Our group workshop builds handling aids for our own machining plants. Operators there lift fixtures of up to 100 kg onto machine beds that no crane can reach, so we need a hand-pushed manipulator cart with a lifting arm.

1. Carry 100 kg. Each fixture has two blind holes, 180 mm apart and 25 mm deep, for 14 mm pins. Between them a boss, 140 mm across, hangs 35 mm down. The centre of mass lies midway between the holes.
2. The machine's base stops the cart at floor level. The fixture's middle must reach at least 1,000 mm beyond that point, with nothing on the floor beneath it.
3. With the cart braked, one person moves the loaded arm by hand, with at most 150 N: 300 mm in and out, 100 mm to either side at full reach, and 90 degrees round to either side. The fixture must also turn freely.
4. The fixture's underside must come down to 1,100 mm or lower. Powered lift: at least 350 mm, at 30 mm/s.
5. The loaded fixture stays level within 1 degree.
6. On a level floor the cart stands with 125 kg in any arm position. The lift must refuse a load that could tip it.
7. Supply: 24 V on board, with a motor of at most 500 W, for 60 full lifts a shift. The load stays up if power or a supply line fails.
8. Lift controls and an emergency stop are needed both at the handle and beside the load.
9. The cart passes a 700 mm gap and 20 mm sills, weighs about 300 kg, and needs at most 250 N to push when loaded.
10. Use is indoors, among chips and coolant mist.
11. We need 20 a year. The maker is a steel fabricator with a small machine shop. It has no dies, moulds or patterns for this work, and two people assemble each cart.

The designer's answer:

## What the load does to the cart

The plate's centre comes 1,312 mm ahead of the column at full reach. That is 1,136 mm beyond the front tyres, which are the first part to meet a machine base. Three load cases follow:

- **Arm straight out:** 100 × 9.81 × 1.312 = 1,290 N·m on the column, about 1,400 with the arm's own weight.
- **Forearm folded square:** 100 × 9.81 × 0.355 = 350 N·m of twist in the boom, about 370 with the forearm.
- **Lift:** 100 kg plus about 71 kg of column and arm, or 1.68 kN.

## Reaching over a machine without legs

| Choice | Taken | Rejected, and why |
|---|---|---|
| Stability | Ballast at the rear | Legs under the load: the machine's base is there |
| Hand movements | Upright hinges and a level slide | Hinges that lift: each would need its own balance or drive |
| In and out | Telescopic boom | Two 600 mm links: shortened from 1,200 to 900 mm, their elbow stands 400 mm aside, well outside the cart's own width |
| Lift | Hydraulic plunger | Self-locking screw: it needs power or cranking to come down |
| Column guide | Track rollers | Plain bushes: see below |

Eight 20 mm plates make 121 kg of ballast, 939 mm behind the front wheels' contact line. With the rest of the cart I estimate that it tips forward at 156 kg at full reach, and sideways at 178 kg.

The front wheels must stay ahead of their kingpins. Turned back, they would move the contact line 128 mm to the rear, and the cart would tip at (190 − 345 × 0.128) / 1.344 = 108 kg, where 190 kg·m is its righting moment. A lock plate in each front fork prevents this. The rear castors steer.

## A column that sinks by its own weight

The column is an 80 × 57 mm hardened hollow shaft. Its guides stand 221 mm apart, so each level carries 1,400 / 0.221 = 6.3 kN. In plain bushes, friction of 0.15 on both levels would be 1.9 kN, more than the 1.68 kN of weight. The column would stick, and oil pressure would say little about the load.

Two rollers at each level, 45 degrees off the middle, carry 4.5 kN each, and an estimated 5.3 kN with the elbow part turned. Their static rating is 15.5 kN. Brass screws opposite limit the play. A bronze key in the sleeve's slot stops rotation and ends the stroke.

The 40 mm plunger stands inside the column. At 2.3 l/min it rises 30 mm/s. The pressure switch opens at 17 bar, or 2.13 kN. Without friction that is 2,130 / 9.81 − 71 = 146 kg; with friction it is about 125 kg. The 10 kg left below the estimated tipping load are only 0.8 bar, so the switch's tolerance must be checked against them before release, and its setting lowered if need be. A check valve and a closed lowering valve hold the load, and a burst valve sits at the cylinder's port. The plunger is screwed to the column's seat, so it can't sink away under an arm that rests on something.

## What each axis needs and gets

| Axis | Range | Effort | Structure |
|---|---|---|---|
| Lift | 400 mm | 1.68 kN plus friction; 2.13 kN available | rollers as above |
| Slew | 6° each way | about 45 N·m, or 47 N at the plate with the slide in | bushes 175 mm apart: 8 kN, 10 MPa on the lower one |
| Reach | 350 mm | under 100 N estimated, 45 N of it set drag | 60 × 5 slide in an 80 × 6 boom |
| Elbow | 105° each way | about 15 N·m, or 42 N at the plate | 20 mm pin; 7.5 kN on each bush |
| Swivel | endless | under 10 N·m, or 110 N at the pins | two flanged bronze bushes |

The slew is short because the track is narrow. Large sideways moves belong to the elbow.

## Keeping a twisted slide free

The folded forearm twists the slide. Two nose rollers share a rocker, so both stay flat under it. At the tail, four crowned wheels on two axles take the twist between hard tracks on the boom's roof and floor. The wheels run 41.6 mm apart, so each carries 370 / 0.0416 / 2 = 4.4 kN, plus a little from bending.

A spring in the rear tail axle presses two bronze buttons on the boom's walls. Their drag, an estimated 45 N, is barely more than the 42 N that the loaded slide needs on a 2 degree slope. Whether it holds there is to be tested, and a stiffer spring fitted if it creeps. A knob clamps it for travel. The fork is welded 0.5 degree nose up against sag and play.

## Making twenty a year without dies

| Pieces | Material | Process, and what it asks of the shape |
|---|---|---|
| Body walls, deck, pads | S235 | laser, fold, weld; few bends, tapped pads |
| Covers, rear door | DC01 | laser, one fold at most |
| Sleeve, roller cheeks | S355 | saw, mill, laser; cheeks reamed in line after welding |
| Column | hardened shaft | bore, mill, grind, chrome; flange threads lie in the soft core |
| Boom, slide | S355 hollow section | saw, then mill or drill; standard sizes that nest |
| Fork, nose collar | S355 | milled from block |
| Forearm, tool plate | S355 | laser, then bore or mill |
| Tail wheels, elbow pin | 42CrMo4 | turn, harden, grind |
| Boom tracks | 450 HB wear steel | laser, no heat treatment; the upper one bowed |
| Pads, buttons, key, washers | phosphor bronze | turn or mill |

Castors, cylinder, power unit, rollers, bearings, dry bushes, batteries and switches are bought.

## Power and oil stay in the body

Two 12 V, 18 Ah batteries feed a 500 W power unit through a 40 A fuse, a key and two contactors in series. One lift takes 13.3 s at 28 A, or 0.10 Ah. The oil pipe is rigid, since the cylinder's barrel doesn't move. No cable or hose crosses an arm joint. The desk and a corded pendant both carry raise, lower and stop.

## Building and servicing it

1. Weld sleeve, base and bulkhead, and ream the cheeks before the walls close round them. Finish the body, face the sleeve's flange, and paint.
2. Fit castors, locks and ballast.
3. Fit the guide rollers through the front window. Lower in cylinder and column, set the back screws, fit the head, and then tighten the cylinder's foot screw. Lay the slew's two stop dogs on the head and screw the column's flange over them.
4. Fit hydraulics and electrics through the body's windows, the pipe's banjo from below, and the desk's controls from above.
5. Push the slide into the boom from behind, fit tracks, rollers and stops, lower the boom into the column, and screw it to the dogs.
6. Add forearm and plate. Bleed, set the switches and test at rest with 125 kg before closing the covers.

Screwed covers and a hinged rear door reach the same parts for service.

## Against the brief

| Target | Verdict |
|---|---|
| 100 kg, pins, boss | Pins and boss met: 14 mm tips 180 mm apart; 43 mm free under the fixture. The structure is to be tested with 125 kg |
| 1,000 mm reach | Met: 1,136 mm |
| 300 mm in and out; 100 mm aside; 90° round; free turning | Met: 350 mm; 137 mm by slew alone; 105°; endless swivel |
| 150 N on the arm | To be tested; estimates are below it |
| Underside at 1,100 mm; 350 mm lift at 30 mm/s | Met: about 960 mm; just under 400 mm, where the limit switch stops the pump. Speed to be tested: 0.8 cm³ at 2,900 rpm gives 30.8 mm/s only without leakage, so the pump may have to be a size larger |
| Level within 1° | Missed with the forearm folded: about 2° of roll. About 0.7° straight out. Both estimates. Slide and boom must become larger hollow sections, with the tail wheels further apart and a thicker forearm. Their sizes have to be worked out for the whole roll, and their weight costs tipping load, so ballast and cut-out must be reckoned again |
| Stands with 125 kg; refuses a tipping load | To be tested; estimated 156 kg forward, 178 kg sideways, cut-out at about 125 kg, or 146 kg without friction |
| 24 V, 500 W, 60 lifts | Met: 6.2 Ah, of the roughly 10 Ah that 18 Ah batteries give at 28 A |
| Load stays up | To be tested: check and burst valves |
| Two control places | Met: desk at the handle, and a pendant whose 4.5 m cord reaches the plate |
| 700 mm gap | Met: 618 mm with the rear castors swung across and the arm straight ahead |
| 20 mm sills | Missed at a square edge: to climb it, 160 mm wheels need a push of almost 0.9 of their load, so it takes a ramp. Clearance is enough: 25 mm under the foot screw, the lowest point. Fixed ramps, 1,000 mm long and 650 mm wide, come with the carts for both sides of each sill: they add at most 445 × 9.81 × 20 / 1,000 = 87 N to the 131 N of rolling, 218 N in all, to be tested with the heavier arm |
| About 300 kg | Missed: ballast 121, body 102, column and arm 71, the rest 51, so about 345 kg. With 45 kg less ballast it would tip at (190 − 45 × 0.939) / 1.216 = 122 kg, so I ask the buyer: may it weigh 345 kg, plus what a stiffer arm and its ballast add? |
| 250 N to push | To be tested; 445 kg at 3% rolling resistance needs 131 N |
| Chips and coolant mist | Missed: the body's vents let mist reach the bare control board and the posts of contactors and motor. These need closed boxes, which aren't in the model yet. Column wiper, sealed rollers and bearings are to be tested |
| 20 a year, no dies, two people | No piece needs a die, mould or pattern of its own; assembly by two is to be tested |

The excess mass is the price of having no legs. The roll comes from a slim slide that carries the whole twist. I accept the short slew. The model that follows is the cart without its ramps, and still has the slim arm. I hold back its release until the roll is cured, the electrics are boxed in, the pressure switch's tolerance is checked and the buyer has answered on the mass; the ramps need only lie in place before the first cart is used.

design.py (build123d, millimetres) builds the pieces and their assembly, and ends with product, the parts list, where each made piece names the folder of its shop programs. Its other words: bodies: what moves as one, the first standing still; joins: how the copies of a body hold; joints: a tree, each at 0 in the pose drawn; stops: copies that meet at the end of a range; couples: gears, screws, belts and cables; followers: pushed along until they touch; rolls: how it runs on the floor; cables: drawn only; order: each copy with the way it comes from, and how far; show: about six seconds of the product at work; along: threaded on before the wire is fixed; carries: the load of its use; yearly: how many are made in a year; spec: the ratings, loads, sizes and flows of such a product; drives: what moves each axis; tools: tool points with their payload. Part 1 of 3:

FILE: design.py
"""A hand-pushed, counterweighted manipulator cart with a hydraulic lift.

Axes: lift (powered), slew, reach, elbow and plate swivel (all moved by hand).
The front face is y = 0, the handle is toward +y, the floor is z = 0.
"""

from math import cos, radians, sin, sqrt, tan

from build123d import *


def about(w, h):
    return (-w / 2, w / 2, -h / 2, h / 2)


def on_circle(d, count, first=0):
    return [(d / 2 * cos(radians(first + k * 360 / count)), d / 2 * sin(radians(first + k * 360 / count))) for k in range(count)]


def corners(w, h, at=(0, 0)):
    return [(at[0] + i * w / 2, at[1] + j * h / 2) for i in (-1, 1) for j in (-1, 1)]


# ---- Pose
SLEW_POSE, ELBOW_POSE, SWIVEL_POSE = -2.5, 98, -2  # degrees from straight ahead

# ---- Fits and threads
PRESS, RUN, SLIP, WELD_GAP = 0.07, 0.08, 0.04, 0.4  # on the diameter
CLOSE_IN = 0.06  # a bush's bore is turned so much larger, and loses it when pressed in
LEAD = 0.8  # lead-in chamfer
PITCH = {3: 0.5, 4: 0.7, 5: 0.8, 6: 1, 8: 1.25, 10: 1.5, 12: 1.75, 16: 2}
CLEAR = {3: 3.4, 4: 4.5, 5: 5.5, 6: 6.6, 8: 9, 10: 11, 12: 13, 16: 17.5}
CLINCH = {5: (6.4, 8.7, 2), 6: (8.7, 11, 4)}  # hole, body and height of a clinch nut by thread
SINK = 2.24  # ISO 10642 head over thread diameter
G14_D, G14_PITCH = 13.16, 1.337  # G1/4 oil ports
RELIEF = 2  # width of a thread relief
SIDES = (-1, 1)
HEADS = {  # head diameter and height by thread
    "ISO4762": {6: (10, 6), 8: (13, 8), 12: (18, 12)},
    "ISO7380": {3: (5.7, 1.65), 5: (9.5, 2.75), 6: (10.5, 3.3), 8: (14, 4.4)},
    "ISO4017": {8: (13, 5.3), 10: (16, 6.4), 16: (24, 10)},
}
KEYS = {3: 2, 4: 2.5, 5: 3, 6: 4, 8: 5, 12: 10}

# ---- Body; heights from its underside
FLOOR_Z = 200
BODY_W, BODY_L, BODY_H = 440, 1100, 530
WALL, PLATE_T, PAD_T, COVER_T = 3, 6, 15, 2
BEND_R = 3
SIDE_X, INNER_X, WALL_H = BODY_W / 2, BODY_W / 2 - WALL, BODY_H - WALL
FRONT_RETURN = 88
LIP_Y, LIP_H, LIP_ANGLE = 917, 69, 62
DESK_ANGLE = 22  # the back of the lip is the control desk
RIDGE = (LIP_Y + LIP_H / tan(radians(LIP_ANGLE)), WALL_H + LIP_H)
REAR_Y = BODY_L - WALL
DECK_LINE = [(0, WALL_H), (LIP_Y, WALL_H), RIDGE, (REAR_Y, RIDGE[1] - (REAR_Y - RIDGE[0]) * tan(radians(DESK_ANGLE))), (REAR_Y, 0)]
WINDOW_R = 30
FRONT_WINDOW = (-145, 145, 42, 460)
SIDE_WINDOWS = [(180, 470, 55, 330), (560, 850, 55, 330)]  # to the power unit and the switchgear
REAR_WINDOW = (-190, 190, 42, 428)
VENT, VENT_PITCH, VENT_COUNT = (50, 8), 20, 6  # air for motor and batteries
FLOOR_VENTS, DOOR_VENTS = (175, 350), (60, 300)  # x of each row and its first slot
COVER_M, COVER_R = 5, 6
COVER_NUT_HOLE = CLINCH[COVER_M][0]
FRONT_COVER = (-214, 214, 21, 510)
FRONT_SCREWS = [(0, 30), (0, 498), *[(side * x, z) for side in SIDES for x, z in ((204, 76), (204, 300), (195, 498))]]
SIDE_COVER = (85, 900, 13, 513)
SIDE_SCREWS = [(100, 263), (885, 263), *[(y, z) for y in (100, 500, 885) for z in (28, 498)]]
BULKHEAD_L = 250
GUSSET_L, GUSSET_CLIP, GUSSET_ANGLE = 80, 12, 30
RAIL_W, RAIL_T, RAIL_L, RAIL_X, RAIL_Y = 30, 5, 540, 120, 265
HANDLE_D, HANDLE_WALL, HANDLE_R = 26.9, 2.3, 80
HANDLE_X, HANDLE_Y, HANDLE_Z, HANDLE_LEG, HANDLE_LEAN = 214, 1097, 651, 198, 15
HANDLE_NOTCH = 28.5
GLAND_M, GLAND_AT = 16, (-120, 490)  # the pendant's cord leaves through the rear wall
DOOR_LEFT, DOOR_Z, DOOR_GAP, DOOR_RETURN = -212, (22, 442), 2, 32
DOOR_LINE = [(DOOR_LEFT, BODY_L + DOOR_GAP), (SIDE_X, BODY_L + DOOR_GAP), (SIDE_X, BODY_L - DOOR_RETURN)]
DOOR_R, DOOR_SWING = 2, 269  # it folds back against the left side
KNOB_AT, KNOB_M = (1082, 148), 5
HINGE_D, HINGE_L, HINGE_AT, HINGE_ZS = 10, 30, (-218, BODY_L + 7), (90, 374)
FRONT_LINE = [(-INNER_X, FRONT_RETURN), (-INNER_X, WALL), (INNER_X, WALL), (INNER_X, FRONT_RETURN)][::-1]
DESK = Plane((0, *RIDGE), (1, 0, 0), (0, sin(radians(DESK_ANGLE)), cos(radians(DESK_ANGLE))))  # the desk's underside
HANDLE = Plane((0, HANDLE_Y, HANDLE_Z), (1, 0, 0), (0, -cos(radians(HANDLE_LEAN)), sin(radians(HANDLE_LEAN))))
HANDLE_DOWN = DESK.to_local_coords(HANDLE.origin).Y + (DESK.to_local_coords(HANDLE.origin).Z - WALL / 2) * tan(radians(DESK_ANGLE - HANDLE_LEAN))

# ---- Castors: top plate 135 x 110, four M10 on 105 x 80
CASTOR_X, CASTOR_YS = 165, (78, 965)
CASTOR_PLATE, CASTOR_BOLTS, CASTOR_M = (110, 135, 5), (80, 105), 10
WHEEL_D, WHEEL_W, RIM_D, AXLE_D, TRAIL = 160, 40, 120, 12, 64
PEDAL_AT, PEDAL_SWING = (-86, 180), 15
PAD_W, PAD_L = 102, 135
REAR_PAD_YS = (895, 1085)
CASTOR_HOLES = [(i * CASTOR_BOLTS[0] / 2, j * CASTOR_BOLTS[1] / 2) for i in (-1, 1) for j in (-1, 1)]
CROWN_Z, RACE_Z, HOOD_Z, PLATE_Z = 172, 186, 192, FLOOR_Z - CASTOR_PLATE[2]
FORK_GAP_X, CROWN = WHEEL_W / 2 + 4, (96, 104, 44)
FORK_SECTIONS = [(CROWN_Z, 0, *CROWN), (120, -26, 78, 78, 26), (WHEEL_D / 2 - 16, -TRAIL, 60, 36, 4)]  # z, y, width, length, corner radius
LOCK_W, LOCK_TONGUE, LOCK_PLAY, LOCK_SPACER = 22, 38, 0.6, (18, 35)  # under the rear bolts of each front castor
LOCK_HOLES, LOCK_Z = [(x, y) for x, y in CASTOR_HOLES if y > 0], PLATE_Z - LOCK_SPACER[1] - PLATE_T

# ---- Ballast and batteries
BALLAST_W, BALLAST_L, BALLAST_T, BALLAST_N, BALLAST_Y = 370, 278, 20, 8, 953
BALLAST_M, BALLAST_WASHER_T, BALLAST_BOLTS = 16, 3, [(-125, 1055), (125, 1055)]
BALLAST_Z = FLOOR_Z + PLATE_T + PAD_T
GRIP_SLOT = (100, 30)
BATTERY_W, BATTERY_L, BATTERY_H, BATTERY_Y = 77, 181, 167, 990
POST_AT, POST_D, POST_H = (24, 76), 12, 8
TRAY_W, TRAY_LIP, TRAY_L = 300, 25, BATTERY_L + 2 * BEND_R + 1
TRAY_LINE = [(-TRAY_L / 2, TRAY_LIP), (-TRAY_L / 2, 0), (TRAY_L / 2, 0), (TRAY_L / 2, TRAY_LIP)]
TRAY_Z = BALLAST_Z + BALLAST_N * BALLAST_T + WALL
FOAM_T, TIE_M, TIE_L, CLAMP_L = 4, 6, 190, 190  # 6 mm of foam, squeezed between the batteries
TIE_X = BATTERY_W + (FOAM_T + TIE_M) / 2
TIE_NUT_HOLE = CLINCH[TIE_M][0]
CLAMP_HOLES = [CLAMP_L / 2 + side * TIE_X for side in SIDES]
FUSE_Z, FUSE_SCREWS, FUSE_POSTS, FUSE_H = 17, 70, 15, 26  # on the clamp's upright leg, behind the door
FUSE_HOLES = [(CLAMP_L / 2 + side * FUSE_SCREWS / 2, FUSE_Z) for side in SIDES]

# ---- Lift; heights from the floor
COLUMN_Y, STROKE = 110, 400
SLEEVE_D, SLEEVE_BORE, SLEEVE_Z = 100, 90, 30
HEAD_D, HEAD_ZS = 128, (770, 782, 821)  # under the sleeve flange, the joint face, the top
FLANGE_SEAT, REGISTER_D, REGISTER_L = 8, 94, 3.5
SLEEVE_L = HEAD_ZS[0] + FLANGE_SEAT - SLEEVE_Z
HEAD_M, HEAD_PCD, HEAD_SCREWS, HEAD_CBORE = 6, 112, 4, (11, 6.5)
HEAD_FLOAT, HEAD_SINK, LAND_GAP = 1.5, 12, 3  # the head is centred on the column by its wiper, and its bore stays clear
WIPER_D, WIPER_L, WIPER_LIP, WIPER_SEAT = 90, 7, 10, 11
FOOT_T, FOOT_M, FOOT_HOLE, FOOT_CONE, FOOT_BALL, FOOT_GAP = 8, 8, 10, 22, 14, 2  # the cylinder stands on a ball in a 90 degree cone
COLUMN_D, COLUMN_BORE, COLUMN_LEAD, COLUMN_ZS = 80, 57, 2, (68, 823)
COLUMN_L, COLUMN_GROUND = COLUMN_ZS[1] - COLUMN_ZS[0], COLUMN_D - 0.12  # before its 20 um of chrome
ROLLER_D, ROLLER_BORE, ROLLER_W, ROLLER_INNER = 40, 17, 21, 29  # NATR 17, on the column and at the boom's nose
CHEEK_T, CHEEK_H, CHEEK_NOSE, CHEEK_R, CHEEK_M, CHEEK_GAP = 10, 44, 15, 6, 5, ROLLER_W + 0.4  # two cheeks hold each of the column's rollers
GUIDE_ZS = (COLUMN_ZS[0] + STROKE + 10, FLOOR_Z + WALL_H - PLATE_T - CHEEK_H / 2)  # just over the raised column's foot, and under the bulkhead
GUIDE_ANGLE, GUIDE_R, GUIDE_WINDOW_R = 45, (COLUMN_GROUND + ROLLER_D) / 2, 4.5  # the load leans 40 degrees aside at most, so it stays between each pair
GUIDE_AXLE_L = CHEEK_GAP + 2 * CHEEK_T
BACK_M, BACK_L, BACK_ANGLE, BACK_PLAY = 12, 20, 55, 0.15  # two brass screws face each pair of rollers, and are set to this play
GUIDE_WAYS, BACK_WAYS = (  # from the sleeve's foot, with z outward and x up; the lower rollers stand behind the column, the upper ones before it
    [Plane((0, 0, z - SLEEVE_Z), (0, 0, 1), (side * sin(radians(angle)), way * cos(radians(angle)), 0)) for z, way in zip(GUIDE_ZS, ways) for side in SIDES]
    for angle, ways in ((GUIDE_ANGLE, (1, -1)), (BACK_ANGLE, (-1, 1))))
KEY_W, KEY_L, KEY_Z, KEY_RS, KEY_M, KEY_PITCH, KEY_PLAY = 16, 48, 274, (36, 89), 8, 22, 0.3
KEY_TRACK_L, KEY_TRACK_Z = KEY_L + STROKE + 2, KEY_Z + STROKE / 2 - 1 - SLEEVE_Z
SEAT_Z, SEAT_L, SEAT_FLOOR, SEAT_CONE, SEAT_M, SEAT_PLAY = 602, 46, 15, (36, 30), 8, 0.2
CIRCLIP_DS, CIRCLIP_T, CIRCLIP_GROOVE = (52, 63), 2, 2.15  # DIN 472 for a 60 bore
PLUNGER_D, PLUNGER_DOME, BARREL_D, BARREL_TOP = 40, 24, 50, 560
PORT_Z, PORT_X, PORT_HOLE = 51, 33, 27
PORT_HOLE_Z = PORT_Z - SLEEVE_Z + 1
PIPE_D, PIPE_WALL, PIPE_R, PIPE_X, PIPE_ZS = 10, 1.5, 25, 68, (74, 446, 401)
BANJO_W, GROMMET_D = 16, 16
SENSOR_M, SENSOR_AT, TAB_X, TAB_W = 12, (-81, KEY_Z + STROKE + 18), 30, 24
SENSOR_L, SENSOR_X = 50, 13
FEELER_D, FEELER_OUT, FEELER_TRAVEL = 7, 7, 4  # the key's round end presses it in by 2
TAB_L = FLOOR_Z + WALL_H - PLATE_T - SENSOR_AT[1]
HEAD_HOLES = on_circle(HEAD_PCD, HEAD_SCREWS, 45)
SLEEVE_FLANGE_T, HEAD_L = HEAD_ZS[1] - HEAD_ZS[0], HEAD_ZS[2] - HEAD_ZS[1]
KEY_HOLES = [(0, -KEY_PITCH / 2), (0, KEY_PITCH / 2)]
KEY_H = KEY_RS[1] - KEY_RS[0]
SEAT_DEPTH = SEAT_CONE[0] / 2 * tan(radians(SEAT_CONE[1]))
CYLINDER_Z = SLEEVE_Z + FOOT_T + FOOT_GAP
BALL_UP = FOOT_BALL * sqrt(2) - FOOT_CONE / 2 - FOOT_GAP  # the ball's centre over the cylinder's base
FOOT_TAP, PLUNGER_TAP = (BALL_UP - FOOT_BALL, 5), 16
PORT_UP = PORT_Z - CYLINDER_Z
PLUNGER_Z = CYLINDER_Z + 28
PLUNGER_TIP = SEAT_Z + SEAT_DEPTH - PLUNGER_DOME / cos(radians(SEAT_CONE[1])) + PLUNGER_DOME
VALVE_L = PIPE_X - BANJO_W / 2 - PORT_X
LIFT_RATED, LIFT_PEAK, LIFT_SPEED = 2130, 2510, 30  # 17 bar at the pressure switch, 20 at the relief valve; 2.3 l/min

# ---- Power unit and switchgear
PUMP_AT, PUMP_BLOCK = (0, 400, 330), (50, 110, 110)
PUMP_M, PUMP_BOLTS = 10, 82
BRACKET_W, BRACKET_H, BRACKET_FOOT, BRACKET_R = 120, 180, 60, 8
BRACKET_LINE = [(BRACKET_FOOT, 0), (0, 0), (0, BRACKET_H)]
GEAR_W, GEAR_L, GEAR_Y, GEAR_M, GEAR_SCREW_Y = 270, 170, 700, 5, 70
GEAR_Z = FLOOR_Z + PLATE_T + RAIL_W
BOARD_W, BOARD_L, BOARD_T, BOARD_AT, BOARD_HOLES, BOARD_HOLE = 110, 90, 1.6, (40, 0), (100, 80), 3.2
STANDOFF_H, STANDOFF_M = 10, 3
POLE_PITCH, PLUG_Y, PLUG_H = 5.08, 35, 22
PLUGS = {"Supply": (4, -30, -PLUG_Y), "Limit": (2, -3, -PLUG_Y), "Unit": (6, 27, -PLUG_Y), "Desk": (8, -20, PLUG_Y), "Pendant": (5, 25, PLUG_Y)}  # poles, x, y
PENDANT_BOX, PENDANT_AT, PENDANT_NECK, PENDANT_PITCH = (60, 190, 45), (300, 500), 25, 55  # parked on the left cover
MAGNET_D, MAGNET_T, MAGNET_OUT, MAGNETS = 25, 5, 1, [(0, -60), (0, 60)]
CORD_D, COIL_R, COIL_PITCH, COIL_TURNS, COIL_AT = 6, 20, 14, 32, (-250, 900, 670)
DESK_HOLE, DESK_DOWN = 22.5, 78  # standard 22 mm panel cut-out, and its distance from the ridge
CONTROLS = {"stop": -150, "key": -85, "gauge": -25, "raise": 35, "lower": 85, "socket": 145}
CONTROL_M, CONTROL_DEPTH, BEZEL_H, CAP_D, CAP_TRAVEL = 22, 42, 6, 18, 4
RAIL_HOLES = [GEAR_Y - RAIL_Y + side * GEAR_SCREW_Y for side in SIDES]
CLIP_BORE, CLIP_X, CLIP_T = 22, 22, 1.5
BRACKET_AT = (PUMP_AT[0], PUMP_AT[1] + PUMP_BLOCK[1] / 2 + PLATE_T, FLOOR_Z + 2 * PLATE_T)
PUMP_BOLT_ZS = [PUMP_AT[2] - BRACKET_AT[2] + side * PUMP_BOLTS / 2 for side in SIDES]
PIPE_RUN = Vector(PUMP_AT[0] - PIPE_X, PUMP_AT[1] - COLUMN_Y, 0)
UNION_SEAT = PIPE_ZS[2] - PUMP_AT[2] - PUMP_BLOCK[2] / 2
MOTOR_D, MOTOR_END, BLOCK_FRONT, BLOCK_TOP = 80, -190, -PUMP_BLOCK[1] / 2, PUMP_BLOCK[2] / 2
MOTOR_POSTS, SWITCH_Y = [(-170, -14), (-170, 14)], 28
CONTACTOR_BASE, CONTACTOR_H, CONTACTOR_POST_H = (97, 20, 3), 36, 46
CONTACTOR_POSTS, CONTACTOR_COIL, CONTACTOR_HOLES = [(-17, -14), (-17, 14)], (17, 0), [(-40, 0), (40, 0)]
BLOCK_FACE, UNIT_FLANGE, UNIT_BOLTS, UNIT_M = PUMP_BLOCK[0] / 2, 6, corners(92, 92), 6
CONTACTOR_X, CONTACTOR_FOOT, LINE_X = -98, MOTOR_D / 2 + 4, -70  # one on the motor, one on the switchgear plate
MOTOR_HOLES, LINE_HOLES = [(CONTACTOR_X + x, y) for x, y in CONTACTOR_HOLES], [(LINE_X + y, x) for x, y in CONTACTOR_HOLES]
VALVE_M, VALVE_AT = 19, Plane((0, BLOCK_FRONT, 20), (1, 0, 0), (0, -1, 0))  # 3/4-16 UNF cartridge

# ---- Slew
RING_D, RING_T, DISC_D, DISC_T = 146, 8, 150, 10
DISC_Z = HEAD_ZS[2] + 2 * RING_T
UPPER_BUSH, LOWER_BUSH, SLEW_BUSH_L, THRUST_WASHER = (55, 60), (40, 44), 20, (62, 90, 2)  # standard dry bearings
SPIGOT_HEAD, SPIGOT_COLLAR, SPIGOT_BEVEL, SPIGOT_TIP, SPIGOT_CONE = 60, 80, 4, 28, 16
FLANGE_M, FLANGE_PCD, FLANGE_SCREWS = 4, 68, 12  # their threads lie in the column's soft core, inside its hard case
STOP_M, STOP_R, STOP_WASHER_T, STOP_RING_GAP = 12, 57, 1.2, 1
SLEW_LIMIT = 6  # as far as the track allows with the rated load
DOG_D, DOG_L, DOG_HEAD, DOG_SEAT, STOP_RING_BORE = 18, 11.5, (24, 3), 3, 90.5
STOP_SLOT, STOP_RECESS = 19, (25.5, 4, 4)  # the recess: width, depth, and degrees beyond the slot
FLANGE_HOLES = on_circle(FLANGE_PCD, FLANGE_SCREWS, 180 / FLANGE_SCREWS)
FLANGE_TAP = 9
FLANGE_RECESS = COLUMN_ZS[1] - HEAD_ZS[2]
STOP_ARC = SLEW_LIMIT - (STOP_SLOT - DOG_D) / 2 / STOP_R / radians(1)
STOP_HOLES = on_circle(2 * STOP_R, 2)
STOP_RING_T = RING_T - STOP_RING_GAP
LOWER_BUSH_Z = SEAT_Z + SEAT_L - SLEW_BUSH_L
SPIGOT_Z = LOWER_BUSH_Z - 2
SPIGOT_L = DISC_Z + DISC_T - SPIGOT_Z
SPIGOT_SHOULDER = DISC_Z - RING_T + THRUST_WASHER[2] - SPIGOT_Z

# ---- Boom; y from the column's axis, z from the boom's own axis
BOOM_W, BOOM_WALL, BOOM_R, BOOM_YS = 80, 6, 12, (-542, 750)  # hollow section to EN 10219, with its seam in the floor
BOOM_Z = DISC_Z + DISC_T + BOOM_W / 2
REACH = 350
INNER_W, INNER_WALL, INNER_R, INNER_YS = 60, 5, 10, (-551, 562)  # hollow section to EN 10219
INNER_BORE = INNER_W - 2 * INNER_WALL
MOUTH_W, MOUTH_R = 67, 3  # the fork passes through it when the slide goes in from behind
COLLAR_W, COLLAR_YS, COLLAR_TOP, COLLAR_EDGE, COLLAR_PLAY = 96, (BOOM_YS[0], -490), 48, 3, 0.6
COLLAR_SEAT, COLLAR_SEAT_R = BOOM_W + COLLAR_PLAY, 10  # it rests on the boom's top; the play is below and beside
COLLAR_SIDE = [(COLLAR_W / 2, COLLAR_TOP, 12), (COLLAR_W / 2, -62, 8), (38, -67, 9), (31, -76.5, 18)]  # x, z and radius of each corner
POCKET_W, POCKET_WALL, NOTCH_W, NOTCH_R = 2 * ROLLER_W + 1, 4.5, 44, 5.5
NOSE_AXLE_D, ROCKER_CROWN, ROCKER_TILT = 12, 100, 2  # the rocker tilts so many degrees each way on the axle
NOSE_AXLE = (-516, -(INNER_W + ROLLER_D) / 2)
AXLE_SET_M, AXLE_SET_X = 6, 37
PAD_M, PAD_D, PAD_H, PAD_HOLE = 12, 10, 11, 10.2  # a pad passes through its screw's thread
SIDE_PLAY, TOP_PLAY = 0.2, 0.4  # as set by the pad screws
TOP_SCREW_Y, TOP_SCREW_L, SIDE_SCREW, SIDE_SCREW_L = -518, 16, (-503, 15), 10  # a side pad stands no higher than the inner tube's flat
BOOM_BORE = BOOM_W - 2 * BOOM_WALL
TRACK_W, TRACK_T, TRACK_YS, TRACK_M, TRACK_HOLES = 54, 2, (220, BOOM_YS[1]), 5, [(-12, 742), (12, 742)]
CARRIAGE_W, CARRIAGE_PLUG, CARRIAGE_FLANGE, CARRIAGE_L = 54, 45, 6, 131  # the flange leaves room for a fillet weld all round
CARRIAGE_WEB = (20, CARRIAGE_W)
DRAIN_D, DRAIN_Y = 10, 505  # the plating bath runs in and out here
BEARING_D, BEARING_BORE, BEARING_W, BEARING_INNER = 52, 25, 20.6, 36  # 3205
TAIL_WHEEL_PLAY, TAIL_WHEEL_W, TAIL_WHEEL_BACKS, TAIL_CROWN = 0.3, 20, (106, 40), 500  # the wheels are ground to suit the tracks
TAIL_WHEEL_D, TAIL_AXLE_Z = BOOM_BORE - 2 * TRACK_T - TAIL_WHEEL_PLAY, TAIL_WHEEL_PLAY / 2
TAIL_AXLES = [(INNER_YS[1] + back, TAIL_AXLE_Z) for back in TAIL_WHEEL_BACKS]
SHIM_T, AXLE_SEAT, AXLE_BORE, BUTTON_D, BUTTON_STEM, BUTTON_PLAY = 0.5, 30, 14, 32, 8, 0.5
TAIL_AXLE_X = CARRIAGE_WEB[0] / 2 + SHIM_T + BEARING_W
BUTTON_X = TAIL_AXLE_X + BUTTON_PLAY
DRAG_D, DRAG_WIRE, DRAG_COILS, DRAG_FREE, DRAG_L = 13, 2, 13, 62, 2 * (BUTTON_X - BUTTON_STEM)  # 140 N on each button of the rear axle
STRIP_W, STRIP_T, STRIP_YS = 48, 8, (80, 691)
BLOCK_L, BLOCK_H, BLOCK_M, BLOCK_SCREW_X = 30, 16, 6, 16.5
PEG_D, PEG_L, PEG_SEAT, PEG_M, PEG_TAP, PEG_Y, PEG_SLOT = 16, 43, 14, 8, 20, 635, 18
BUFFER, BUFFER_GIVE = (40, 16, 15), 12  # a buffer in each end of the slot gives so far before the peg meets the block
DOWEL_D, DOWEL_L, DOWEL_SEAT, BUFFER_HOLE = 6, 18, 10, 5.8  # each buffer is pushed onto a dowel in the middle of its block
SLOT_Y = PEG_Y - REACH / 2
BUFFER_YS = [SLOT_Y + side * (REACH + PEG_D + BUFFER[0]) / 2 for side in SIDES]
BLOCK_YS = [SLOT_Y + side * ((REACH + PEG_D + BLOCK_L) / 2 + BUFFER_GIVE) for side in SIDES]
DOWEL_OFF = BLOCK_YS[1] - BUFFER_YS[1]  # from the buffer's middle, away from the peg
CLAMP_M, CLAMP_Y = 8, -300
TAIL_R, TAIL_AT, TAIL_FRONT, TAIL_M, TAIL_SCREW_Y = 51, (765, -3), 722, 6, 732
TAIL_W = BOOM_W + 2 * SHIM_T
TAIL_HOLE = (TAIL_SCREW_Y - TAIL_AT[0], -TAIL_AT[1])
PEG_TRACK = (REACH + PEG_D + 2 * BUFFER[0], PEG_SLOT, (0, SLOT_Y))
BLOCK_HOLES = [(-BLOCK_SCREW_X, 0), (BLOCK_SCREW_X, 0)]
PLUG_W, PLUG_R = INNER_BORE - WELD_GAP, 7  # clears the largest inside corner that the standard allows

# ---- Elbow
ELBOW_Y, ELBOW_LIMIT = -607, 105
FORK_W, FORK_H, LUG_T, FORK_EDGE, FORK_PLUG, FORK_ROOT_R = 56, 64, 16, 8, 36, 2
FORK_RISE = 0.5  # degrees; the fork is welded in nose up, against the sag of the loaded arm
ARM_L, ARM_W, ARM_T, ARM_EYE, ARM_EDGE = 355, 56, 25, 78, 2
FORK_THROAT = (ARM_W / 2 + FORK_W / 2 * sin(radians(ELBOW_LIMIT - 90))) / cos(radians(ELBOW_LIMIT - 90))
PIN_D, PIN_HEAD, PIN_DOME, PIN_THREAD = 20, (26, 7), 3, (15, 1, 9)  # thread: diameter, pitch, length; its nut is not sunk into the lug
ELBOW_BUSH_D, ELBOW_BUSH_L = 23, 15  # standard dry bearing
WASHER_D, WASHER_T, PIN_SET_M = 42, 3.4, 8  # the washers are faced to suit the forearm's plate
FORK_ROOT = INNER_YS[0] - ELBOW_Y
FORK_SEAT_Y = INNER_YS[0] + FORK_PLUG / 2  # the middle of the plug lies on the inner tube's axis
FORK_GAP = FORK_H - 2 * LUG_T
ARM_BLEND = 40

# ---- Tool plate
TOOL_D, TOOL_T, TOOL_HOLE, TOOL_PIN_HOLE = 200, 8, 26, 8.5
TOOL_PIN_R, TOOL_PIN_HEX, TOOL_PIN_L, TOOL_TIP, TOOL_CONE = 90, 17, 41, (14, 27), 7
TOOL_PIN_M, TOOL_PIN_TAP = 8, 15
SWIVEL_D, SWIVEL_BORE, SWIVEL_FLANGE, SWIVEL_PILOT, SWIVEL_THREAD = 25, 12, (56, 5), (34, 3), (20, 1, 14)
SWIVEL_BUSH_D, SWIVEL_BUSH_L, SWIVEL_COLLAR, WAVE_GAP = 32, 10, (50, 3), 1.5
NIPPLE_M = 6
TOOL_Z = ARM_T / 2 + SWIVEL_COLLAR[1] + SWIVEL_FLANGE[1]  # the plate's underside, over the boom's axis
SWIVEL_SHANK = ARM_T + 2 * SWIVEL_COLLAR[1] - 1
TOOL_PINS = on_circle(2 * TOOL_PIN_R, 2)

CUT = Mode.SUBTRACT
XZ = Plane(origin=(0, 0, 0), x_dir=(1, 0, 0), z_dir=(0, 1, 0))  # looks along +y; its own y points down


# ---------------------------------------------------------------- Features


def disc(d, start, end, at=((0, 0),), plane=Plane.XY, mode=Mode.ADD):
    """Round bosses or holes, from start to end along the plane's normal."""
    with BuildSketch(plane.offset(start)) as circles:
        with Locations(*at):
            Circle(d / 2)
    extrude(circles.sketch, amount=end - start, mode=mode)


def bore(d, start, end, at=((0, 0),), plane=Plane.XY):
    disc(d, start, end, at, plane, CUT)


def slab(span, start, end, r=0, plane=Plane.XY, mode=Mode.ADD):
    """A rectangle (u0, u1, v0, v1) with corner radius r, from start to end along the plane's normal."""
    u0, u1, v0, v1 = span
    with BuildSketch(plane.offset(start)) as outline:
        with Locations(((u0 + u1) / 2, (v0 + v1) / 2)):
            RectangleRounded(u1 - u0, v1 - v0, r) if r else Rectangle(u1 - u0, v1 - v0)
    extrude(outline.sketch, amount=end - start, mode=mode)


def slot(length, width, at, start, end, angle=90, plane=Plane.XY, mode=CUT):
    with BuildSketch(plane.offset(start)) as outline:
        with Locations(at):
            SlotOverall(length, width, rotation=angle)
    extrude(outline.sketch, amount=end - start, mode=mode)


def vents(x, first, start, end, plane=Plane.XY):
    """A row of slots on each side of the middle."""
    with BuildSketch(plane.offset(start)) as slots:
        with Locations((0, first + (VENT_COUNT - 1) * VENT_PITCH / 2)), GridLocations(2 * x, VENT_PITCH, 2, VENT_COUNT):
            SlotOverall(*VENT)
    extrude(slots.sketch, amount=end - start, mode=CUT)


def hexagon(flats, start, end, plane=Plane.XY, mode=Mode.ADD):
    with BuildSketch(plane.offset(start)) as outline:
        RegularPolygon(flats / 2, 6, major_radius=False)
    extrude(outline.sketch, amount=end - start, mode=mode)


def spin(*points, plane=Plane.XY, mode=Mode.ADD):
    """Revolves a half section, given as (diameter, height), about the plane's normal."""
    with BuildSketch(Plane(plane.origin, plane.x_dir, -plane.y_dir)) as half:
        Polygon(*[(d / 2, z) for d, z in points], align=None)
    revolve(half.sketch, Axis(plane.origin, plane.z_dir), mode=mode)


def band(d, start, end, c0=LEAD, c1=LEAD):
    """Section points of one diameter with chamfered ends; a negative chamfer opens a bore."""
    way = 1 if end > start else -1
    first = [(d - 2 * c0, start), (d, start + way * abs(c0))] if c0 else [(d, start)]
    last = [(d, end - way * abs(c1)), (d - 2 * c1, end)] if c1 else [(d, end)]
    return first + last


def countersink(m, at, face, depth, plane=Plane.XY):
    """Seats for ISO 10642 screws in the face at that height, 0.2 below flush."""
    head = SINK * m + 0.4
    for x, y in at:
        axis = Plane(plane.from_local_coords((x, y, 0)), plane.x_dir, plane.z_dir)
        spin((0, face), (head, face), (CLEAR[m], face - (head - CLEAR[m]) / 2), (CLEAR[m], face - depth), (0, face - depth), plane=axis, mode=CUT)


def folded(line, t, r):
    """The section of a folded sheet that lies to the left of the line; r is the inside radius of each bend."""
    ways = [(Vector(b) - Vector(a)).normalized() for a, b in zip(line, line[1:])]
    lefts = [Vector(-w.Y, w.X) for w in ways]
    mitres = [lefts[0], *[(a + b) / (1 + a.dot(b)) for a, b in zip(lefts, lefts[1:])], lefts[-1]]
    near, far = [Vector(p) for p in line], [Vector(p) + m * t for p, m in zip(line, mitres)]
    with BuildSketch() as section:
        Polygon(*near, *far[::-1], align=None)
        for k in range(1, len(line) - 1):
            inner, outer = (far[k], near[k]) if ways[k - 1].cross(ways[k]).Z > 0 else (near[k], far[k])
            fillet(section.vertices().sort_by_distance(inner)[0], r)
            fillet(section.vertices().sort_by_distance(outer)[0], r + t)
    return section.sketch


def castor_holes(y):
    return [(side * CASTOR_X + u, y + v) for side in SIDES for u, v in CASTOR_HOLES]


# ---------------------------------------------------------------- Body


def make_base_plate():
    with BuildPart() as plate:
        slab((-INNER_X, INNER_X, WALL, REAR_Y), 0, PLATE_T, BEND_R)
        bore(SLEEVE_D + WELD_GAP, 0, PLATE_T, [(0, COLUMN_Y)])
        bore(GROMMET_D, 0, PLATE_T, [(PIPE_X, COLUMN_Y)])
        bore(CLEAR[CASTOR_M], 0, PLATE_T, castor_holes(CASTOR_YS[0]) + castor_holes(CASTOR_YS[1]))
        bore(CLEAR[BALLAST_M], 0, PLATE_T, BALLAST_BOLTS)
        vents(*FLOOR_VENTS, 0, PLATE_T)
    return plate.part


def make_front_pad():
    with BuildPart() as pad:
        slab(about(PAD_W, PAD_L), 0, PAD_T, COVER_R)
        bore(CASTOR_M, 0, PAD_T, CASTOR_HOLES)
    return pad.part


def make_rear_pad():
    """Carries both rear castors, and the ballast on top."""
    with BuildPart() as pad:
        slab((-CASTOR_X - PAD_W / 2, CASTOR_X + PAD_W / 2, *REAR_PAD_YS), 0, PAD_T, COVER_R)
        bore(CASTOR_M, 0, PAD_T, castor_holes(CASTOR_YS[1]))
        bore(CLEAR[BALLAST_M], 0, PAD_T, BALLAST_BOLTS)
    return pad.part


def make_castor_lock():
    """Its tongue stands between the legs of a front fork, so that the wheel stays ahead of the kingpin for good."""
    half, y = FORK_GAP_X - LOCK_PLAY / 2, CASTOR_BOLTS[1] / 2
    with BuildPart() as lock:
        slot(CASTOR_BOLTS[0] + LOCK_W, LOCK_W, (0, y), 0, PLATE_T, 0, mode=Mode.ADD)
        slab((-half, half, y - LOCK_TONGUE, y), 0, PLATE_T, BEND_R)
        bore(CLEAR[CASTOR_M], 0, PLATE_T, LOCK_HOLES)
    return lock.part


def make_front_wall():
    with BuildPart() as wall:
        extrude(folded(FRONT_LINE, WALL, BEND_R), amount=WALL_H, dir=(0, 0, 1))
        slab(FRONT_WINDOW, -WALL, 0, WINDOW_R, Plane.XZ, CUT)
        bore(COVER_NUT_HOLE, -WALL, 0, FRONT_SCREWS, Plane.XZ)
    return wall.part


def make_side_wall():
    """Lies flat: x runs along the cart and y up. The top edge follows the deck."""
    with BuildPart() as wall:
        with BuildSketch() as outline:
            Polygon((FRONT_RETURN, 0), *DECK_LINE[:0:-1], (FRONT_RETURN, WALL_H), align=None)
            for corner, r in zip(DECK_LINE[1:4], (BEND_R + WALL, BEND_R, BEND_R)):
                fillet(outline.vertices().sort_by_distance(corner)[0], r)
            with Locations(Location((HANDLE_Y, HANDLE_Z), -HANDLE_LEAN)):
                RectangleRounded(HANDLE_D, 2 * HANDLE_LEG, 1, mode=CUT)
        extrude(amount=WALL)
        for window in SIDE_WINDOWS:
            slab(window, 0, WALL, WINDOW_R, mode=CUT)
        bore(COVER_NUT_HOLE, 0, WALL, SIDE_SCREWS + [KNOB_AT])
    return wall.part


def make_deck():
    """Deck, lip, desk and rear wall, folded from one sheet."""
    with BuildPart() as deck:
        extrude(Plane.YZ * folded(DECK_LINE, WALL, BEND_R), amount=SIDE_X, both=True)
        fillet(deck.edges().filter_by(Axis.Z).group_by(Axis.Y)[0], BEND_R + WALL)
        bore(SLEEVE_D + WELD_GAP, WALL_H, BODY_H, [(0, COLUMN_Y)])
        bore(DESK_HOLE, 0, WALL, [(x, DESK_DOWN) for x in CONTROLS.values()], DESK)
        for side in SIDES:
            slot(2 * HANDLE_NOTCH, HANDLE_NOTCH - 0.9, (side * (HANDLE_X + HANDLE_NOTCH / 2), HANDLE_DOWN), 0, WALL, 0, DESK)
        slab(REAR_WINDOW, -BODY_L, -REAR_Y, WINDOW_R, Plane.XZ, CUT)
        bore(GLAND_M + 0.5, -BODY_L, -REAR_Y, [GLAND_AT], Plane.XZ)
    return deck.part


def make_column_bulkhead():
    with BuildPart() as plate:
        slab((-INNER_X, INNER_X, WALL, BULKHEAD_L), 0, PLATE_T, BEND_R)
        bore(SLEEVE_D + WELD_GAP, 0, PLATE_T, [(0, COLUMN_Y)])
    return plate.part


def make_gusset():
    with BuildPart() as gusset:
        with BuildSketch():
            Polygon((GUSSET_CLIP, 0), (GUSSET_L, 0), (GUSSET_L, GUSSET_CLIP), (GUSSET_CLIP, GUSSET_L), (0, GUSSET_L), (0, GUSSET_CLIP), align=None)
        extrude(amount=PLATE_T)
    return gusset.part


def angle_bar(length, holes, d):
    """30 x 30 x 5 angle along x, with holes in the middle of its flat leg."""
    with BuildPart() as bar:
        slab((0, RAIL_W, 0, RAIL_W), 0, length, plane=Plane.YZ)
        slab((RAIL_T, RAIL_W, RAIL_T, RAIL_W), 0, length, plane=Plane.YZ, mode=CUT)
        bore(d, 0, RAIL_T, [(x, RAIL_W / 2) for x in holes])
    return bar.part


def make_frame_rail():
    return angle_bar(RAIL_L, RAIL_HOLES, GEAR_M)


def make_battery_clamp():
    with BuildPart() as clamp:
        add(angle_bar(CLAMP_L, CLAMP_HOLES, CLEAR[TIE_M]))
        bore(GEAR_M, -RAIL_T, 0, FUSE_HOLES, Plane.XZ)
    return clamp.part


def make_pump_bracket():
    with BuildPart() as bracket:
        extrude(Plane.YZ * folded(BRACKET_LINE, PLATE_T, BRACKET_R), amount=BRACKET_W / 2, both=True)
        bore(CLEAR[PUMP_M], 0, PLATE_T, [(0, z) for z in PUMP_BOLT_ZS], Plane.XZ)
    return bracket.part


def make_sensor_tab():
    with BuildPart() as tab:
        disc(TAB_W, 0, PLATE_T)
        slab((-TAB_W / 2, TAB_W / 2, 0, TAB_L), 0, PLATE_T)
        bore(CLEAR[SENSOR_M], 0, PLATE_T)
    return tab.part


def make_handle():
    with BuildPart() as handle:
        with BuildLine() as path:
            FilletPolyline((-HANDLE_X, -HANDLE_LEG), (-HANDLE_X, 0), (HANDLE_X, 0), (HANDLE_X, -HANDLE_LEG), radius=HANDLE_R)
        with BuildSketch(Plane((-HANDLE_X, -HANDLE_LEG, 0), z_dir=(0, 1, 0))):
            Circle(HANDLE_D / 2)
            Circle(HANDLE_D / 2 - HANDLE_WALL, mode=CUT)
        sweep(path=path.wire())
    return handle.part


def make_handle_cap():
    with BuildPart() as cap:
        disc(HANDLE_D - 2 * HANDLE_WALL - WELD_GAP, 0, WALL)
    return cap.part


def cover(span, screws):
    with BuildPart() as sheet:
        slab(span, 0, COVER_T, COVER_R)
        bore(CLEAR[COVER_M] + 0.5, 0, COVER_T, screws)
    return sheet.part


def make_front_cover():
    return cover(FRONT_COVER, FRONT_SCREWS)


def make_side_cover():
    return cover(SIDE_COVER, SIDE_SCREWS)


def make_rear_door():
    """Its return wraps the right rear corner, where the knurled screw holds it shut."""
    with BuildPart() as door:
        extrude(Plane.XY.offset(DOOR_Z[0]) * folded(DOOR_LINE, COVER_T, DOOR_R), amount=DOOR_Z[1] - DOOR_Z[0], dir=(0, 0, 1))
        ends = door.faces().sort_by(Axis.X)[0], door.faces().sort_by(Axis.Y)[0]
        fillet([edge for end in ends for edge in end.edges().sort_by(SortBy.LENGTH)[:2]], COVER_R)
        bore(CLEAR[KNOB_M] + 1, SIDE_X, SIDE_X + COVER_T, [KNOB_AT], Plane.YZ)
        vents(*DOOR_VENTS, -BODY_L - DOOR_GAP - COVER_T, -BODY_L, Plane.XZ)
    return door.part


def make_ballast_plate():
    with BuildPart() as plate:
        slab(about(BALLAST_W, BALLAST_L), 0, BALLAST_T, BALLAST_T / 2)
        bore(BALLAST_T, 0, BALLAST_T, [(x, y - BALLAST_Y) for x, y in BALLAST_BOLTS])
        for side in SIDES:  # hand holds
            slot(*GRIP_SLOT, (side * TIE_X, 0), 0, BALLAST_T)
    return plate.part


def make_battery_tray():
    with BuildPart() as tray:
        extrude(Plane.YZ * folded(TRAY_LINE[::-1], WALL, BEND_R), amount=TRAY_W / 2, both=True)
        bore(CLEAR[BALLAST_M], -WALL, 0, [(x, y - BATTERY_Y) for x, y in BALLAST_BOLTS])
        bore(TIE_NUT_HOLE, -WALL, 0, [(side * TIE_X, 0) for side in SIDES])
    return tray.part


def make_switchgear_plate():
    with BuildPart() as plate:
        slab(about(GEAR_W, GEAR_L), 0, WALL, COVER_R)
        bore(CLEAR[GEAR_M] + 0.5, 0, WALL, corners(2 * RAIL_X, 2 * GEAR_SCREW_Y))
        bore(STANDOFF_M, 0, WALL, corners(*BOARD_HOLES, BOARD_AT))
        bore(COVER_NUT_HOLE, 0, WALL, LINE_HOLES)
    return plate.part


def make_control_board():
    with BuildPart() as board:
        slab(about(BOARD_W, BOARD_L), 0, BOARD_T)
        bore(BOARD_HOLE, 0, BOARD_T, corners(*BOARD_HOLES))
    return board.part


def make_oil_pipe():
    """10 x 1.5 precision tube, from the banjo up through the floor and over to the power unit."""
    foot, top, end = (z - PIPE_ZS[0] for z in PIPE_ZS)
    with BuildPart() as pipe:
        with BuildLine() as path:
            FilletPolyline((0, 0, foot), (0, 0, top), (PIPE_RUN.length, 0, top), (PIPE_RUN.length, 0, end), radius=PIPE_R)
        with BuildSketch():
            Circle(PIPE_D / 2)
            Circle(PIPE_D / 2 - PIPE_WALL, mode=CUT)
        sweep(path=path.wire())
    return pipe.part


# ---------------------------------------------------------------- Lift and slew


def bush(outside, inside, length, c=LEAD):
    with BuildPart() as ring:
        spin(*band(outside, 0, length, c, c), *band(inside, length, 0, -c, -c))
    return ring.part


def make_column_sleeve():
    """The key's slot, at the front, ends the stroke. The rollers reach the column through four windows; nothing runs or seats in the bore."""
    with BuildPart() as sleeve:
        disc(SLEEVE_D, 0, SLEEVE_L)
        bore(SLEEVE_BORE, 0, SLEEVE_L)
        slot(KEY_TRACK_L, KEY_W, (0, KEY_TRACK_Z), 0, SLEEVE_D, plane=Plane.XZ)
        bore(PORT_HOLE, 0, SLEEVE_D, [(0, PORT_HOLE_Z)], Plane.YZ)
        for way in GUIDE_WAYS:
            slab(about(ROLLER_D, CHEEK_GAP), 0, SLEEVE_D, GUIDE_WINDOW_R, way, CUT)
        for way in BACK_WAYS:
            bore(BACK_M, 0, SLEEVE_D, plane=way)
    return sleeve.part


def make_sleeve_foot():
    """The cylinder finds its own line in the cone; its screw is tightened last."""
    with BuildPart() as foot:
        disc(SLEEVE_BORE - WELD_GAP, 0, FOOT_T)
        spin((0, 0), *band(FOOT_HOLE, 0, FOOT_T, 0, (FOOT_HOLE - FOOT_CONE) / 2), (0, FOOT_T), mode=CUT)
    return foot.part


def make_sleeve_flange(stock=0):
    """Stock is what is faced off its top after welding."""
    top = SLEEVE_FLANGE_T + stock
    with BuildPart() as flange:
        spin(*band(HEAD_D, 0, top, LEAD, 0), *band(REGISTER_D, top, FLANGE_SEAT, -0.5 - stock, 0), *band(SLEEVE_D + WELD_GAP, FLANGE_SEAT, 0, 0, -0.5))
        bore(HEAD_M, 0, top, HEAD_HOLES)
    return flange.part


def make_guide_head():
    """Holds the wiper and ends the stroke below. It doesn't guide: its screws are tightened once the wiper has centred it on the column."""
    wiper = HEAD_L - WIPER_SEAT
    with BuildPart() as head:
        spin(*band(REGISTER_D - HEAD_FLOAT, -REGISTER_L, 0, 0.5, 0), *band(HEAD_D, 0, HEAD_L, 0, LEAD), *band(WIPER_D, HEAD_L, wiper, -LEAD, 0),
             *band(COLUMN_D + LAND_GAP, wiper, -REGISTER_L, 0, -0.5))
        bore(HEAD_M + HEAD_FLOAT, 0, HEAD_L, HEAD_HOLES)
        bore(HEAD_SINK, HEAD_L - HEAD_CBORE[1], HEAD_L, HEAD_HOLES)
    return head.part


def make_roller_cheek():
    """About the axle, with x outward. Its foot stands on the edge of a window in the sleeve, and the open angle beside it takes the weld."""
    foot = sqrt(SLEEVE_D**2 - CHEEK_GAP**2) / 2 - GUIDE_R
    with BuildPart() as cheek:
        slab((foot, CHEEK_NOSE, -CHEEK_H / 2, CHEEK_H / 2), -CHEEK_T / 2, CHEEK_T / 2)
        fillet(cheek.edges().filter_by(Axis.Z).group_by(Axis.X)[-1], CHEEK_R)
        bore(ROLLER_BORE, -CHEEK_T, CHEEK_T)
        bore(CHEEK_M, 0, CHEEK_NOSE, plane=Plane.YZ)
    return cheek.part


def make_guide_axle():
    return pin(ROLLER_BORE - SLIP, GUIDE_AXLE_L)

def make_column():
    """Hollow shaft, hardened 3 deep to 60 HRC for the rollers; the cylinder stands inside it. No hole breaks the length that passes the head."""
    top, seat, clip = COLUMN_L, UPPER_BUSH[1], SEAT_Z + SEAT_L + CIRCLIP_T - COLUMN_ZS[0]
    key, shoulder, front = KEY_Z - COLUMN_ZS[0], SEAT_Z - SEAT_PLAY - COLUMN_ZS[0], Plane.XZ
    with BuildPart() as column:
        spin(*band(COLUMN_GROUND, 0, top, COLUMN_LEAD, LEAD), *band(seat, top, clip, -0.5, 0), *band(CIRCLIP_DS[1], clip, clip - CIRCLIP_GROOVE, 0, 0),
             *band(seat, clip - CIRCLIP_GROOVE, shoulder, 0, 0), *band(COLUMN_BORE, shoulder, 0, 0, -LEAD))
        slot(KEY_L, KEY_W, (0, key), KEY_RS[0], COLUMN_D, plane=front)
        bore(KEY_M, 0, COLUMN_D, [(x, key + z) for x, z in KEY_HOLES], front)
        bore(FLANGE_M, top - FLANGE_TAP - 3, top, FLANGE_HOLES)
    return column.part


def make_guide_key():
    with BuildPart() as key:
        slot(KEY_L - KEY_PLAY, KEY_W - KEY_PLAY, (0, 0), 0, KEY_H, mode=Mode.ADD)
        bore(CLEAR[KEY_M], 0, KEY_H, KEY_HOLES)
    return key.part


def make_ball_seat():
    """The plunger's round end is screwed into the cone, so it can't sink without the column. The cup above holds the lower slew bush."""
    hole, seat = CLEAR[SEAT_M], SEAT_L - SLEW_BUSH_L
    cone_end = (SEAT_CONE[0] - hole) / 2 * tan(radians(SEAT_CONE[1]))
    with BuildPart() as cup:
        spin(*band(UPPER_BUSH[1] - SLIP, 0, SEAT_L, 0.5, 0.3), *band(LOWER_BUSH[1], SEAT_L, seat, -LEAD, 0), *band(LOWER_BUSH[1] - 2, seat, SEAT_FLOOR, 0, 0),
             (hole, SEAT_FLOOR), (hole, cone_end), (SEAT_CONE[0], 0))
    return cup.part


def stop_slots(width, beyond=0):
    with BuildSketch() as slots:
        for middle in (0, 180):
            SlotArc(Edge.make_circle(STOP_R, start_angle=middle - STOP_ARC - beyond, end_angle=middle + STOP_ARC + beyond), width)
    return slots.sketch


def make_column_flange():
    """The two curved slots are the slew stops; the dogs' heads run in the recesses below them and keep the boom in."""
    width, depth, beyond = STOP_RECESS
    with BuildPart() as flange:
        spin(*band(RING_D, 0, RING_T, 0.5, 0.5), *band(UPPER_BUSH[0] + 1, RING_T, FLANGE_RECESS, -0.5, 0), *band(COLUMN_D, FLANGE_RECESS, 0, 0, -0.5))
        countersink(FLANGE_M, FLANGE_HOLES, RING_T, RING_T - FLANGE_RECESS)
        extrude(stop_slots(STOP_SLOT), amount=RING_T, dir=(0, 0, 1), mode=CUT)
        extrude(stop_slots(width, beyond), amount=depth, dir=(0, 0, 1), mode=CUT)
    return flange.part


def make_stop_ring():
    """Locates the dogs and the thrust washer, and covers the slots; it runs clear of the flange."""
    with BuildPart() as ring:
        add(bush(RING_D, STOP_RING_BORE, STOP_RING_T, 0.5))
        bore(CLEAR[STOP_M], 0, STOP_RING_T, STOP_HOLES)
        bore(DOG_D + 0.1, 0, DOG_SEAT, STOP_HOLES)
    return ring.part


def make_head_disc():
    with BuildPart() as plate:
        disc(DISC_D, 0, DISC_T)
        bore(SPIGOT_HEAD + WELD_GAP, 0, DISC_T)
        bore(CLEAR[STOP_M], 0, DISC_T, STOP_HOLES)
    return plate.part


def make_stop_dog():
    """Drawn into the stop ring by its screw; the flange's recess keeps its head from turning."""
    flats, high = DOG_HEAD
    with BuildPart() as dog:
        hexagon(flats, 0, high)
        spin((0, high), *band(DOG_D, high, DOG_L, 0, 0.5), (0, DOG_L))
        bore(STOP_M, 0, DOG_L)
    return dog.part


def make_slew_spigot():
    """Journals and thrust face are one piece, so welding can't put them out of square; the collar also squares it under the disc."""
    upper, lower, under_disc = UPPER_BUSH[0] - RUN, LOWER_BUSH[0] - RUN, SPIGOT_L - DISC_T
    with BuildPart() as spigot:
        spin((0, 0), *band(lower, 0, SPIGOT_TIP, 1.5, 0), *band(upper, SPIGOT_TIP + SPIGOT_CONE, SPIGOT_SHOULDER, 0, 0),
             *band(SPIGOT_COLLAR, SPIGOT_SHOULDER, under_disc, LEAD, 0), *band(SPIGOT_HEAD, under_disc, SPIGOT_L, 0, SPIGOT_BEVEL), (0, SPIGOT_L))
        fillet(spigot.edges().filter_by(GeomType.CIRCLE).filter_by(lambda e: abs(e.radius - upper / 2) < 0.01).sort_by(Axis.Z)[-1], 2)
    return spigot.part


# ---------------------------------------------------------------- Boom


def square_tube(width, wall, r, ys):
    slab(about(width, width), *ys, r, XZ)
    slab(about(width - 2 * wall, width - 2 * wall), *ys, r - wall, XZ, CUT)


def make_boom_tube():
    half = BOOM_W / 2
    with BuildPart() as tube:
        square_tube(BOOM_W, BOOM_WALL, BOOM_R, BOOM_YS)
        slab((-NOTCH_W / 2, NOTCH_W / 2, BOOM_YS[0] - half, COLLAR_YS[1] - 2), -half, 0, NOTCH_R, mode=CUT)
        slot(*PEG_TRACK, -half, 0)
        bore(CLAMP_M, -half, 0, [(0, CLAMP_Y)])
        bore(PAD_HOLE, 0, half, [(0, TOP_SCREW_Y)])
        bore(PAD_HOLE, -half, half, [SIDE_SCREW], Plane.YZ)
        bore(CLEAR[TRACK_M], -half, half, TRACK_HOLES)
        bore(TAIL_M, -half, half, [(TAIL_SCREW_Y, 0)], Plane.YZ)
    return tube.part


def make_boom_track():
    """A hard liner for the tail wheels, on floor and roof. The upper one is bowed so that its free end lies on the roof"""
    with BuildPart() as track:
        slab((-TRACK_W / 2, TRACK_W / 2, *TRACK_YS), 0, TRACK_T, BEND_R)
        slot(*PEG_TRACK, 0, TRACK_T)
        bore(CLEAR[TRACK_M], 0, TRACK_T, TRACK_HOLES)
    return track.part


def make_nose_plate():
    with BuildPart() as plate:
        slab(about(BOOM_W, BOOM_W), 0, PLATE_T, COVER_R)
        slab(about(MOUTH_W, MOUTH_W), 0, PLATE_T, MOUTH_R, mode=CUT)
    return plate.part


def make_nose_collar():
    """Slid over the boom and welded; its belly houses the two carrying rollers, which go in from below."""
    front, back = COLLAR_YS
    with BuildPart() as collar:
        with BuildSketch(Plane.XZ.offset(-front)) as outline:
            Polygon(*[(-x, z) for x, z, _ in COLLAR_SIDE], *[(x, z) for x, z, _ in COLLAR_SIDE[::-1]], align=None)
            for x, z, r in COLLAR_SIDE:
                for side in SIDES:
                    fillet(outline.sketch_local.vertices().sort_by_distance((side * x, z, 0))[0], r)
        extrude(amount=front - back)
        fillet(collar.faces().sort_by(Axis.Y)[0].edges(), COLLAR_EDGE)
        slab((-COLLAR_SEAT / 2, COLLAR_SEAT / 2, -BOOM_W / 2, COLLAR_SEAT - BOOM_W / 2), front, back, COLLAR_SEAT_R, XZ, CUT)
        slab((-POCKET_W / 2, POCKET_W / 2, 0, COLLAR_W), front + POCKET_WALL, back, plane=XZ, mode=CUT)
        bore(NOSE_AXLE_D, -COLLAR_W, COLLAR_W, [NOSE_AXLE], Plane.YZ)
        bore(AXLE_SET_M, NOSE_AXLE[0], back, [(AXLE_SET_X, -NOSE_AXLE[1])], XZ)
        bore(PAD_M, 0, COLLAR_TOP, [(0, TOP_SCREW_Y)])
        bore(PAD_M, -COLLAR_W, COLLAR_W, [SIDE_SCREW], Plane.YZ)
    return collar.part


def make_boom_strip():
    with BuildPart() as strip:
        slab((-STRIP_W / 2, STRIP_W / 2, *STRIP_YS), 0, STRIP_T, 2)
        slot(*PEG_TRACK, 0, STRIP_T)
        bore(BLOCK_M, 0, STRIP_T, [(x, y) for x, _ in BLOCK_HOLES for y in BLOCK_YS])
    return strip.part


def make_stop_block():
    with BuildPart() as block:
        slab(about(STRIP_W, BLOCK_L), 0, BLOCK_H, 2)
        bore(CLEAR[BLOCK_M], 0, BLOCK_H, BLOCK_HOLES)
        bore(HEAD_CBORE[0], BLOCK_H - HEAD_CBORE[1], BLOCK_H, BLOCK_HOLES)
        bore(DOWEL_D, 0, DOWEL_SEAT + 1)
    return block.part


def tail_outline(r):
    with BuildSketch() as outline:
        Circle(r)
        Rectangle(TAIL_AT[0] - TAIL_FRONT, 2 * r, align=(Align.MAX, Align.CENTER))
        split(bisect_by=Plane.YZ.offset(TAIL_FRONT - TAIL_AT[0]))
    return outline.sketch


def make_tail_hoop():
    with BuildPart() as hoop:
        extrude(tail_outline(TAIL_R), amount=TAIL_W)
        extrude(tail_outline(TAIL_R - WALL), amount=TAIL_W, mode=CUT)
    return hoop.part


def make_tail_cheek():
    with BuildPart() as cheek:
        extrude(tail_outline(TAIL_R), amount=WALL)
        bore(CLEAR[TAIL_M], 0, WALL, [TAIL_HOLE])
    return cheek.part


def make_inner_tube():
    """Its front end is sawn aslant; the fork's shoulder lies on it and takes its rise from it."""
    front, back = INNER_YS
    with BuildPart() as tube:
        square_tube(INNER_W, INNER_WALL, INNER_R, (front - 1, back))
        split(bisect_by=Plane((0, front, 0), z_dir=(0, cos(radians(FORK_RISE)), -sin(radians(FORK_RISE)))))
        bore(DRAIN_D, -INNER_W, INNER_W, [(0, DRAIN_Y)])
    return tube.part


def make_tail_carriage():
    """Welded into the inner tube. Two axles are pressed into the web and spread the forearm's twist along the boom; the peg is seated between them."""
    floor, peg = CARRIAGE_W / 2, [(0, INNER_YS[1] - PEG_Y)]
    with BuildPart() as carriage:
        slab(about(PLUG_W, PLUG_W), 0, CARRIAGE_PLUG, PLUG_R)
        slab(about(CARRIAGE_W, CARRIAGE_W), -CARRIAGE_FLANGE, 0, PLUG_R)
        slab(about(*CARRIAGE_WEB), -CARRIAGE_L, -CARRIAGE_FLANGE)
        bore(AXLE_SEAT, -INNER_W, INNER_W, [(TAIL_AXLE_Z, -back) for back in TAIL_WHEEL_BACKS], Plane.YZ)
        bore(PEG_D, floor - PEG_SEAT, floor, peg, Plane.XZ)
        bore(PEG_M, floor - PEG_SEAT - PEG_TAP - 3, floor, peg, Plane.XZ)
    return carriage.part


def pin(d, length):
    with BuildPart() as rod:
        spin((0, 0), *band(d, 0, length), (0, length))
    return rod.part


def make_nose_axle():
    return pin(NOSE_AXLE_D - SLIP, COLLAR_W)


def make_roller_rocker():
    """Carries both nose rollers, and rocks on the axle by the crowned waist of its bore, so that they lie flat under the twisted slide."""
    waist = NOSE_AXLE_D - 2 * ROCKER_CROWN * (1 / cos(radians(ROCKER_TILT)) - 1)
    mouth = waist + 2 * ROLLER_W * tan(radians(ROCKER_TILT))
    section = [*band(ROLLER_BORE - SLIP, -ROLLER_W, ROLLER_W, 0.5, 0.5), (mouth, ROLLER_W), (waist, 0), (mouth, -ROLLER_W)]
    with BuildPart() as rocker:
        with BuildSketch(Plane.XZ) as half:
            Polygon(*[(d / 2, z) for d, z in section], align=None)
            fillet(half.vertices().sort_by(Axis.X)[0], ROCKER_CROWN)
        revolve(axis=Axis.Z)
    return rocker.part


def make_tail_axle():
    """Hollow, for the drag spring; the shoulders of its seat space the bearings."""
    end, journal = 2 * TAIL_AXLE_X, BEARING_BORE - SLIP
    with BuildPart() as axle:
        spin(*band(journal, 0, BEARING_W, LEAD, 0), *band(AXLE_SEAT + PRESS, BEARING_W, end - BEARING_W, 0.5, 0.5),
             *band(journal, end - BEARING_W, end, 0, LEAD), *band(AXLE_BORE, end, 0, -0.5, -0.5))
    return axle.part


def make_tail_wheel():
    """All four run under the upper track; when the folded forearm twists the slide, those of one side drop to the lower. The tread is crowned."""
    section = [*band(TAIL_WHEEL_D + 0.2, 0, TAIL_WHEEL_W), *band(BEARING_D + SLIP, TAIL_WHEEL_W, 0, -LEAD, -LEAD)]
    with BuildPart() as wheel:
        with BuildSketch(Plane.XZ):
            Polygon(*[(d / 2, z) for d, z in section], align=None)
            with Locations((TAIL_WHEEL_D / 2 - TAIL_CROWN, TAIL_WHEEL_W / 2)):
                Circle(TAIL_CROWN, mode=Mode.INTERSECT)
        revolve(axis=Axis.Z)
    return wheel.part


def make_axle_button():
    """Keeps a bearing on its axle. In the rear axle the spring presses it on the boom's side wall, and its drag holds the slide on a slope."""
    high = BOOM_BORE / 2 - BUTTON_X
    with BuildPart() as button:
        spin((0, -BUTTON_STEM), *band(AXLE_BORE - 0.2, -BUTTON_STEM, 0, 0.5, 0), *band(BUTTON_D, 0, high, 0, LEAD), (0, high))
    return button.part
